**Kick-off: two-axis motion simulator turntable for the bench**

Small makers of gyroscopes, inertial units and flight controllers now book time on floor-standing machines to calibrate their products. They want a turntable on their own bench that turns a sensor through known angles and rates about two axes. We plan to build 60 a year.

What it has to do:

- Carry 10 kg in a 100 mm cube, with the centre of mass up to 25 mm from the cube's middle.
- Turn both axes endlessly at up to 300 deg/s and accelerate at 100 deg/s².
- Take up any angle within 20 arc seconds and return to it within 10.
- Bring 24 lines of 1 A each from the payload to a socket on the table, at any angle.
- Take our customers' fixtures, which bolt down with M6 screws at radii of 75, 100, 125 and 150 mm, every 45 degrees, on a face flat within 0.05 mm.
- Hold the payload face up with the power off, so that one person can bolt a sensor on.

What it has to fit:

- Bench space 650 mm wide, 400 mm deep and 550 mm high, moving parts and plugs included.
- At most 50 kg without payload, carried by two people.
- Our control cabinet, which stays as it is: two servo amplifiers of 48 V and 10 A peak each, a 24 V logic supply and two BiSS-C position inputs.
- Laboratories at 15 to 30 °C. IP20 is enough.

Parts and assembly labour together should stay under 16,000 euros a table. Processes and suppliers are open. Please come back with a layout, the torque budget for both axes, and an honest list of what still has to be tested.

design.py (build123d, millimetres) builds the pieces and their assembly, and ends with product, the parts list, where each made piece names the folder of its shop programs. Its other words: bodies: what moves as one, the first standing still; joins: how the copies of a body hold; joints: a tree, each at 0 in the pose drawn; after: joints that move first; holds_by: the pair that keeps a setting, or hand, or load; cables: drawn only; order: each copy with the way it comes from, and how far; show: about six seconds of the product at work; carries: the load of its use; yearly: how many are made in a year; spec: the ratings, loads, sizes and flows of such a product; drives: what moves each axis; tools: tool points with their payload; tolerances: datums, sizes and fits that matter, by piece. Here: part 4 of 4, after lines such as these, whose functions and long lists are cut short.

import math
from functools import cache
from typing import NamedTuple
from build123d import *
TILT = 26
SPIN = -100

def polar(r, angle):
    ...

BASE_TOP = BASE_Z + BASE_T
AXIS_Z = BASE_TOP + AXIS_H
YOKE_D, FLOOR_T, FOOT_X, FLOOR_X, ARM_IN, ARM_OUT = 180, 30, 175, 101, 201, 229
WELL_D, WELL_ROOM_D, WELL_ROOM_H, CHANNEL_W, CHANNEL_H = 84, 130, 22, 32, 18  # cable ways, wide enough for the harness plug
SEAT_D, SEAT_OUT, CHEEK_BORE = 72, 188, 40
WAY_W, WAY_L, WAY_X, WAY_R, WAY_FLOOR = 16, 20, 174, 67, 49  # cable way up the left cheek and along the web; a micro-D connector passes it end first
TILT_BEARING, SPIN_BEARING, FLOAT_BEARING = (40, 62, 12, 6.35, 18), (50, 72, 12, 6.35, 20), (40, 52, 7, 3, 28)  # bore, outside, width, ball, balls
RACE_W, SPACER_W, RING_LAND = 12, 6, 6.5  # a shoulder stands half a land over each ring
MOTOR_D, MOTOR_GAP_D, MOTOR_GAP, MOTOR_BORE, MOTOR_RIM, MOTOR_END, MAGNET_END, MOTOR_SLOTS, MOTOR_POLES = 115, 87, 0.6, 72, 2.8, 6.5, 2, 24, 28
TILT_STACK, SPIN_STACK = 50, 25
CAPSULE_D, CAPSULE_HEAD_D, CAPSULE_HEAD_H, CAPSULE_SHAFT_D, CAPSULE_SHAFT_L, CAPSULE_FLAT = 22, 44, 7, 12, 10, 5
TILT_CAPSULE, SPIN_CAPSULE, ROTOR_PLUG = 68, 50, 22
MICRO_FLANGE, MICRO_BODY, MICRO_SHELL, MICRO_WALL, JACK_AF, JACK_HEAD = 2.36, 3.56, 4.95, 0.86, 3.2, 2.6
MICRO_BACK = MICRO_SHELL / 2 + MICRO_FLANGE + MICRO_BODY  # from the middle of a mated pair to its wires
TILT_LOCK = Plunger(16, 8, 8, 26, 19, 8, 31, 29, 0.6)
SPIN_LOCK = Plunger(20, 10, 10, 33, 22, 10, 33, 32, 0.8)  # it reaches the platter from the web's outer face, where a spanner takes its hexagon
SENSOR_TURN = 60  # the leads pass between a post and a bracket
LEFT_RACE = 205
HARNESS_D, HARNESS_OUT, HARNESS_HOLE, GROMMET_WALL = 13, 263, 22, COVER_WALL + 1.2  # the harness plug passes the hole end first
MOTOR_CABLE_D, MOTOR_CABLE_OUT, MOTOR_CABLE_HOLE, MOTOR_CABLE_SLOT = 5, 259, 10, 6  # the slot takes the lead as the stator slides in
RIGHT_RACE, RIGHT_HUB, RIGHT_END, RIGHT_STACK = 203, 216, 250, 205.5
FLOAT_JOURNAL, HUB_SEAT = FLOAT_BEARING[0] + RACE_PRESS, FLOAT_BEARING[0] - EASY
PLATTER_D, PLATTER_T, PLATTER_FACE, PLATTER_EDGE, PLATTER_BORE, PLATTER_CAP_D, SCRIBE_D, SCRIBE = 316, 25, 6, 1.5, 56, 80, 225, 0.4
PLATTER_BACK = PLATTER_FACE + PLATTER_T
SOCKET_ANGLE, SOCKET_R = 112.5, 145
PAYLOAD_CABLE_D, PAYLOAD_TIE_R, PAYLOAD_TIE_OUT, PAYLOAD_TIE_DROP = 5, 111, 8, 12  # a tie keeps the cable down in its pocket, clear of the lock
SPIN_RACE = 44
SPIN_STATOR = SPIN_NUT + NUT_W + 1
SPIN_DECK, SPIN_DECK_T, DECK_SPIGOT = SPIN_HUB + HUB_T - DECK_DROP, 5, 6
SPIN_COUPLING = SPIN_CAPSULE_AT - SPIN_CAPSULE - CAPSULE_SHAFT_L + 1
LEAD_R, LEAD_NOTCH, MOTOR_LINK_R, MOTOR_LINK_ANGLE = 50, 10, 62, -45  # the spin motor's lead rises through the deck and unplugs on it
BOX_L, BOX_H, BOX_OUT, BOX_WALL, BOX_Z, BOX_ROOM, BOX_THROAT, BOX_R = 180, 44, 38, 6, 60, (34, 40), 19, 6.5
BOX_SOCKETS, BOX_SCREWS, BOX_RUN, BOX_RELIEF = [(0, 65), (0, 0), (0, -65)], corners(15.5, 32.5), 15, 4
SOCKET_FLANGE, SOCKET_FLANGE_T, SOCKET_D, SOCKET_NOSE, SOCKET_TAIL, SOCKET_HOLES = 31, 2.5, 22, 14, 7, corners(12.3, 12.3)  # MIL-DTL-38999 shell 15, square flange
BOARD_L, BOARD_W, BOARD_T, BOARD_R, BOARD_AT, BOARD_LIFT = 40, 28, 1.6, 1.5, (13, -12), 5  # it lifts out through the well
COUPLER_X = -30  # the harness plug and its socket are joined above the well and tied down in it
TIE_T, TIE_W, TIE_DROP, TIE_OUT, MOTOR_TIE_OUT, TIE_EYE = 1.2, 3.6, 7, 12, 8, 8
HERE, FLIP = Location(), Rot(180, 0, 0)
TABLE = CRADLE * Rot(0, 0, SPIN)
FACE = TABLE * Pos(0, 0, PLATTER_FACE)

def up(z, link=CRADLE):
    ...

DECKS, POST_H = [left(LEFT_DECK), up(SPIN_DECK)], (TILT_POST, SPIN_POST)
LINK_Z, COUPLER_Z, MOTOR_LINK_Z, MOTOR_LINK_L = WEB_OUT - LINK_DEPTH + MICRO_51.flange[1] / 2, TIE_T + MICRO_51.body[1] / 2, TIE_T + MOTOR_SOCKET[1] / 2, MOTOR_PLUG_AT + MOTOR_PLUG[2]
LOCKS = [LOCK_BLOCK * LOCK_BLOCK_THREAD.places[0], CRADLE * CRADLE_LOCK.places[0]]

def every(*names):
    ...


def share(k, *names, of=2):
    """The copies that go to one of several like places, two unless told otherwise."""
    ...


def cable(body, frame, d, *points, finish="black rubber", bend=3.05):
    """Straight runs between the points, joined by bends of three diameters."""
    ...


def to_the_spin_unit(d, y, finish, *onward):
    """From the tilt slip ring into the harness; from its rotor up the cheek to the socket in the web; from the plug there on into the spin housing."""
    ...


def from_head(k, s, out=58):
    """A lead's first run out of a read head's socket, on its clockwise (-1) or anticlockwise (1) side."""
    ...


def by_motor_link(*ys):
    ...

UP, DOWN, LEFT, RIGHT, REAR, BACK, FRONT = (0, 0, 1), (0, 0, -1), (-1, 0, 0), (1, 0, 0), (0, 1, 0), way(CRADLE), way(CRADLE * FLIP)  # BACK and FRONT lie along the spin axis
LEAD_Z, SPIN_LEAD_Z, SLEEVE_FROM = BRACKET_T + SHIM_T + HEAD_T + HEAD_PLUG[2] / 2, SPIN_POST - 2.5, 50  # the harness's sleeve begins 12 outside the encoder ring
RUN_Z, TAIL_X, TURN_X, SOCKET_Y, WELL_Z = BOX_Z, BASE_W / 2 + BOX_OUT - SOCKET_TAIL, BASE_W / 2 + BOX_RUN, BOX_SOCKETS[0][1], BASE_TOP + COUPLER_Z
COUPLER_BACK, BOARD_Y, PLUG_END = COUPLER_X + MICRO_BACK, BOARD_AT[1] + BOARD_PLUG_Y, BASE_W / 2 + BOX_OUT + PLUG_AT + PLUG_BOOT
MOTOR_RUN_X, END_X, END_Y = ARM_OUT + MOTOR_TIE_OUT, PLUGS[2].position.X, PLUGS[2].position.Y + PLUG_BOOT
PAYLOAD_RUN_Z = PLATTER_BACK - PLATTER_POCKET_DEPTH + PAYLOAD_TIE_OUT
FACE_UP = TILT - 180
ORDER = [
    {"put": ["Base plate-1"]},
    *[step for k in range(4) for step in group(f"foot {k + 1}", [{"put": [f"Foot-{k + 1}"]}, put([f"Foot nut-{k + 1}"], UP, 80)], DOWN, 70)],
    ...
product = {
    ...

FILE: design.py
    "joins": [
        ["Tilt stator-1", "Motor housing-1", "glue"], ["Tilt rotor-1", "Tilt rotor hub-1", "glue"], ["Spin stator-1", "Spin housing-1", "glue"], ["Spin rotor-1", "Spin rotor hub-1", "glue"], ["Spirit level-1", "Yoke-1", "glue"],
        *[[pin, "Base plate-1", "press"] for pin in every("Yoke dowel")], *[[pin, "Cradle-1", "press"] for pin in every("Trunnion dowel", "Spin housing dowel", "Lock bush")],
        ["Rotor hub dowel-1", "Right trunnion-1", "press"], ["Platter dowel-1", "Platter-1", "press"], ["Floating bearing inner ring-1", "Right trunnion-1", "press"],
        ["Slip ring coupling-1", "Left trunnion-1", "press"], ["Slip ring coupling-1", "Tilt slip ring rotor-1", "press"], ["Slip ring coupling-2", "Spindle-1", "press"], ["Slip ring coupling-2", "Spin slip ring rotor-1", "press"],
        ["Grommet-1", "Encoder cover-1", "snap"], ["Cable bush-1", "Motor housing-1", "press"], ["Harness socket tie-1", "Harness socket-1", "tie"], ["Spin motor tie-1", "Spin motor socket-1", "tie"],
        *[[pin, "Yoke-1", "press"] for pin in every("Motor housing dowel")], ["Rotor guide pin-1", "Tilt rotor hub-1", "press"],
        ["Encoder hub dowel-1", "Left trunnion-1", "press"], ["Encoder hub dowel-2", "Spindle-1", "press"],
        *[[pin, bracket, "press"] for k, bracket in enumerate(every("Read head bracket")) for pin in share(k, "Read head dowel", of=4)],
    ],
    "tolerances": {  # the bearings' journals: js5 under the matched pairs, 40 k5 under the floating bearing
        "Left trunnion": {"features": [{"at": (TILT_BEARING[0] / 2, 0, LEFT_RACE + RACE_W / 2 - SEAT_OUT), "size": "js5"}]},
        "Spindle": {"features": [{"at": (SPIN_BEARING[0] / 2, 0, SPIN_RACE + RACE_W / 2 - PLATTER_BACK), "size": "js5"}]},
        "Right trunnion": {"features": [{"at": (FLOAT_JOURNAL / 2, 0, RIGHT_RACE + FLOAT_BEARING[2] / 2 - SEAT_OUT), "size": [-0.008, 0.003]}]},
    },
    "joints": [
        {"name": "tilt", "type": "hinge", "on": "frame", "moves": "cradle", "at": (0, 0, AXIS_Z), "axis": RIGHT},
        {"name": "spin", "type": "hinge", "on": "cradle", "moves": "platter", "at": (0, 0, AXIS_Z), "axis": BACK},
        # Both pins are drawn back in their rest position; a quarter turn of the knob lets the spring push a pin home.
        {"name": "tilt lock", "type": "slide", "on": "frame", "moves": "tilt lock pin", "at": tuple(LOCKS[0].position), "axis": LEFT, "range": [0, TILT_LOCK.travel], "after": {"tilt": FACE_UP},
         "holds_by": every("Lock plunger", "Lock body")},
        {"name": "spin lock", "type": "slide", "on": "cradle", "moves": "spin lock pin", "at": tuple(LOCKS[1].position), "axis": FRONT, "range": [0, SPIN_LOCK.travel], "after": {"spin": -SPIN},
         "holds_by": every("Spin lock plunger", "Spin lock body")},
    ],
    "drives": [
        {"joint": "tilt", "by": ["Tilt stator-1", "Tilt rotor-1"], "rated": 8.2, "peak": 23, "speed": 300, "brake": False},
        {"joint": "spin", "by": ["Spin stator-1", "Spin rotor-1"], "rated": 4.3, "peak": 12, "speed": 300, "brake": False},
    ],
    "tools": [{"on": "Platter-1", "at": tuple(up(-50, FACE).position), "payload_kg": 10}],  # the middle of a 100 mm cube on the platter, for which the trim weights unscrew
    "carries": [{"on": ["Platter-1"], "newtons": 100}],
    # The controller is a cabinet of its own: mains, fuse, filter, both servo amplifiers, and the stop button, which shorts both windings and cuts the 48 V.
    # The gimbal is open and has no brake: nobody reaches into it while it is powered. With the power off it is turned face up by hand and both locks are let in;
    # then the payload is bolted on and the counterweights are stacked to suit it. The tilt lock's pin bears 800 N, and the motor's peak torque puts 220 on it.
    # 48 V, 14 A peak, from the amplifiers by the front socket (13 A a pin):
    #   tilt motor, 3 A rated and 8.4 A peak, with its thermistor: amplifier 1, by the socket in the box's rear wall and the motor's own lead down the right arm.
    #   spin motor, 2 A rated and 5.6 A peak, with its thermistor: amplifier 2, by the harness, the tilt slip ring's 10 A circuits, the cable up the left cheek and the plug on the spin deck.
    # 24 V, 0.2 A, from the logic supply by the middle socket to the junction board, which makes
    # 5 V, 0.6 A for the four read heads and passes their BiSS lines to the controller's two inputs; the two heads of an axis are chained on one line:
    #   tilt read heads: by the harness. Spin read heads: by the harness, the tilt slip ring and the cable up the left cheek.
    # 32 payload lines of 2 A: rear socket, harness, tilt slip ring, cheek, spin slip ring, spindle, socket in the platter. There is no fan.
    # The harness unplugs in the well, the spin unit under the cable cover and the platter under its cap. The cables' screens bond the frame to the cabinet's earth.
    # The 51 ways of 3 A in the well: 32 payload lines, 8 BiSS, 2 for 5 V, 2 thermistor, 1 earth, and 2 side by side for each motor phase (2.8 A each at the peak). In the web 4 of them are spare.
    "cables": [
        cable("frame", HERE, HARNESS_D, (-HARNESS_OUT, 0, AXIS_Z - SLEEVE_FROM), (-HARNESS_OUT, 0, AXIS_Z - 71), (-ARM_OUT - TIE_OUT, 0, AXIS_Z - 101),
              (-ARM_OUT - TIE_OUT, 0, BASE_TOP + 81), (-FOOT_X - 13, 0, RUN_Z), (-FLOOR_X, 0, RUN_Z)),  # sleeved harness
        cable("frame", HERE, 8, (-FLOOR_X, 0, RUN_Z), (COUPLER_X - MICRO_BACK, 0, WELL_Z), finish="white plastic"),  # its bare end
        cable("frame", DECKS[0], 3, *from_head(1, -1, 61), (*polar(57, 200), LEAD_Z), (-54, -HARNESS_D / 2 + 1, LEAD_Z), finish="grey plastic"),  # tilt read heads into the harness
        *[cable(body, deck, 3, *from_head(0, -1), *[(*polar(57.5, SENSOR_TURN - a), LEAD_Z + 5.5) for a in range(30, 180, 30)], *from_head(1, 1)[::-1], finish="grey plastic")
          for body, deck in zip(("frame", "cradle"), DECKS)],  # from head to head
        cable("frame", HERE, MOTOR_CABLE_D, (MOTOR_CABLE_OUT, 0, AXIS_Z - MOTOR_D / 2 + MOTOR_RIM), (MOTOR_CABLE_OUT, 0, AXIS_Z - 84), (MOTOR_RUN_X, 0, AXIS_Z - 115), (MOTOR_RUN_X, 0, BASE_TOP + 80),
              (END_X + 8, YOKE_D / 2 + 10, RUN_Z + 33), (END_X, END_Y + 18, RUN_Z + 33), (END_X, END_Y + 18, RUN_Z), (END_X, END_Y - 2, RUN_Z)),  # tilt motor
        cable("frame", HERE, MOTOR_CABLE_D, (TURN_X, BOX_L / 2 - SOCKET_TAIL, RUN_Z + 5.5), (TURN_X, -SOCKET_Y, RUN_Z + 5.5), (TAIL_X, -SOCKET_Y, RUN_Z + 5.5)),  # and on through the box
        cable("frame", HERE, 4, (COUPLER_BACK, 5, WELL_Z), (0, 5, RUN_Z - 5), (TURN_X, 5, RUN_Z - 5), (TURN_X, -SOCKET_Y, RUN_Z - 5), (TAIL_X, -SOCKET_Y, RUN_Z - 5), finish="orange plastic"),  # spin motor
        cable("frame", HERE, 5, (COUPLER_BACK, 10, WELL_Z), (0, 10, RUN_Z), (TURN_X, 10, RUN_Z), (TURN_X, SOCKET_Y, RUN_Z), (TAIL_X, SOCKET_Y, RUN_Z), finish="white plastic"),  # payload lines
        cable("frame", HERE, 4, (COUPLER_BACK, BOARD_Y, WELL_Z), (BOARD_AT[0] - BOARD_L / 2 - 3, BOARD_Y, RUN_Z + 1), (BOARD_AT[0] - BOARD_L / 2 + 1, BOARD_Y, RUN_Z + 1), finish="grey plastic"),  # encoders to the board
        cable("frame", HERE, 4, (BOARD_AT[0] + BOARD_L / 2 - 1, BOARD_Y, RUN_Z + 1), (WELL_ROOM_D / 2, BOARD_Y, RUN_Z + 1), (FLOOR_X, 0, RUN_Z), (TAIL_X, 0, RUN_Z), finish="grey plastic"),  # board to the middle socket
        *[cable("frame", HERE, 12, (PLUG_END - 2, -y, RUN_Z), (PLUG_END + 6, -y, RUN_Z), (PLUG_END + out, -y, RUN_Z - drop)) for (_, y), (out, drop) in zip(BOX_SOCKETS, ((15, 3.5), (45, 6)))],  # to the controller
        *to_the_spin_unit(5, 0.25, "white plastic", (-WAY_R, 0.25, SPIN_LEAD_Z), (-CAPSULE_HEAD_D / 2, 0.25, SPIN_LEAD_Z)),  # payload lines
        *to_the_spin_unit(4, -4.5, "orange plastic", *[(*p, MOTOR_LINK_Z) for p in ((-WAY_R, -4.5), polar(70, 203), polar(68, 245))], *by_motor_link(-28, -MOTOR_LINK_L / 2)),  # spin motor
        cable("cradle", DECKS[1], 4, *by_motor_link(MOTOR_LINK_L / 2, 22), (LEAD_R, 0, MOTOR_LINK_Z + 1), (LEAD_R, 0, SPIN_STATOR + SPIN_STACK + MOTOR_END - SPIN_DECK), finish="orange plastic"),  # its own lead
        *to_the_spin_unit(3, 4.5, "grey plastic", *[(*p, LEAD_Z) for p in ((-WAY_R, 4.5), polar(62, 140), polar(62, 100))], *from_head(0, 1)[::-1]),  # spin read heads
        cable("platter", TABLE * Rot(0, 0, SOCKET_ANGLE), PAYLOAD_CABLE_D, (0, 0, SPIN_COUPLING - 1 - ROTOR_PLUG), (0, 0, PAYLOAD_RUN_Z), (PAYLOAD_TIE_R + 2 * TIE_W, 0, PAYLOAD_RUN_Z), (SOCKET_R, 0, PLATTER_BACK + 3),
              (SOCKET_R, 0, PLATTER_FACE + MICRO_FLANGE + MICRO_BODY), finish="white plastic"),  # payload lines
    ],
    "order": ORDER,
    "show": [
        {"move": {"tilt": FACE_UP, "spin": -SPIN}, "seconds": 1.3},
        {"move": {"tilt lock": TILT_LOCK.travel, "spin lock": SPIN_LOCK.travel}, "seconds": 0.3},
        {"move": {"tilt lock": 0, "spin lock": 0}, "seconds": 0.3},
        {"move": {"spin": 360}, "seconds": 1.1},
        {"move": {"tilt": TILT - 90, "spin": 180}, "seconds": 1},
        {"move": {"tilt": 360, "spin": 720}, "seconds": 2.4},
    ],
    "spec": {"grams": 48000,
             "size": [580, 400, 485],
             "volts": 48, "ip": 20,
             "loads": [{"joint": "tilt", "newton_metres": 23}, {"joint": "spin", "newton_metres": 12},
                       *[{"on": handle, "newtons": 240, "way": UP} for handle in every("Handle")]]},  # two people carry it
}
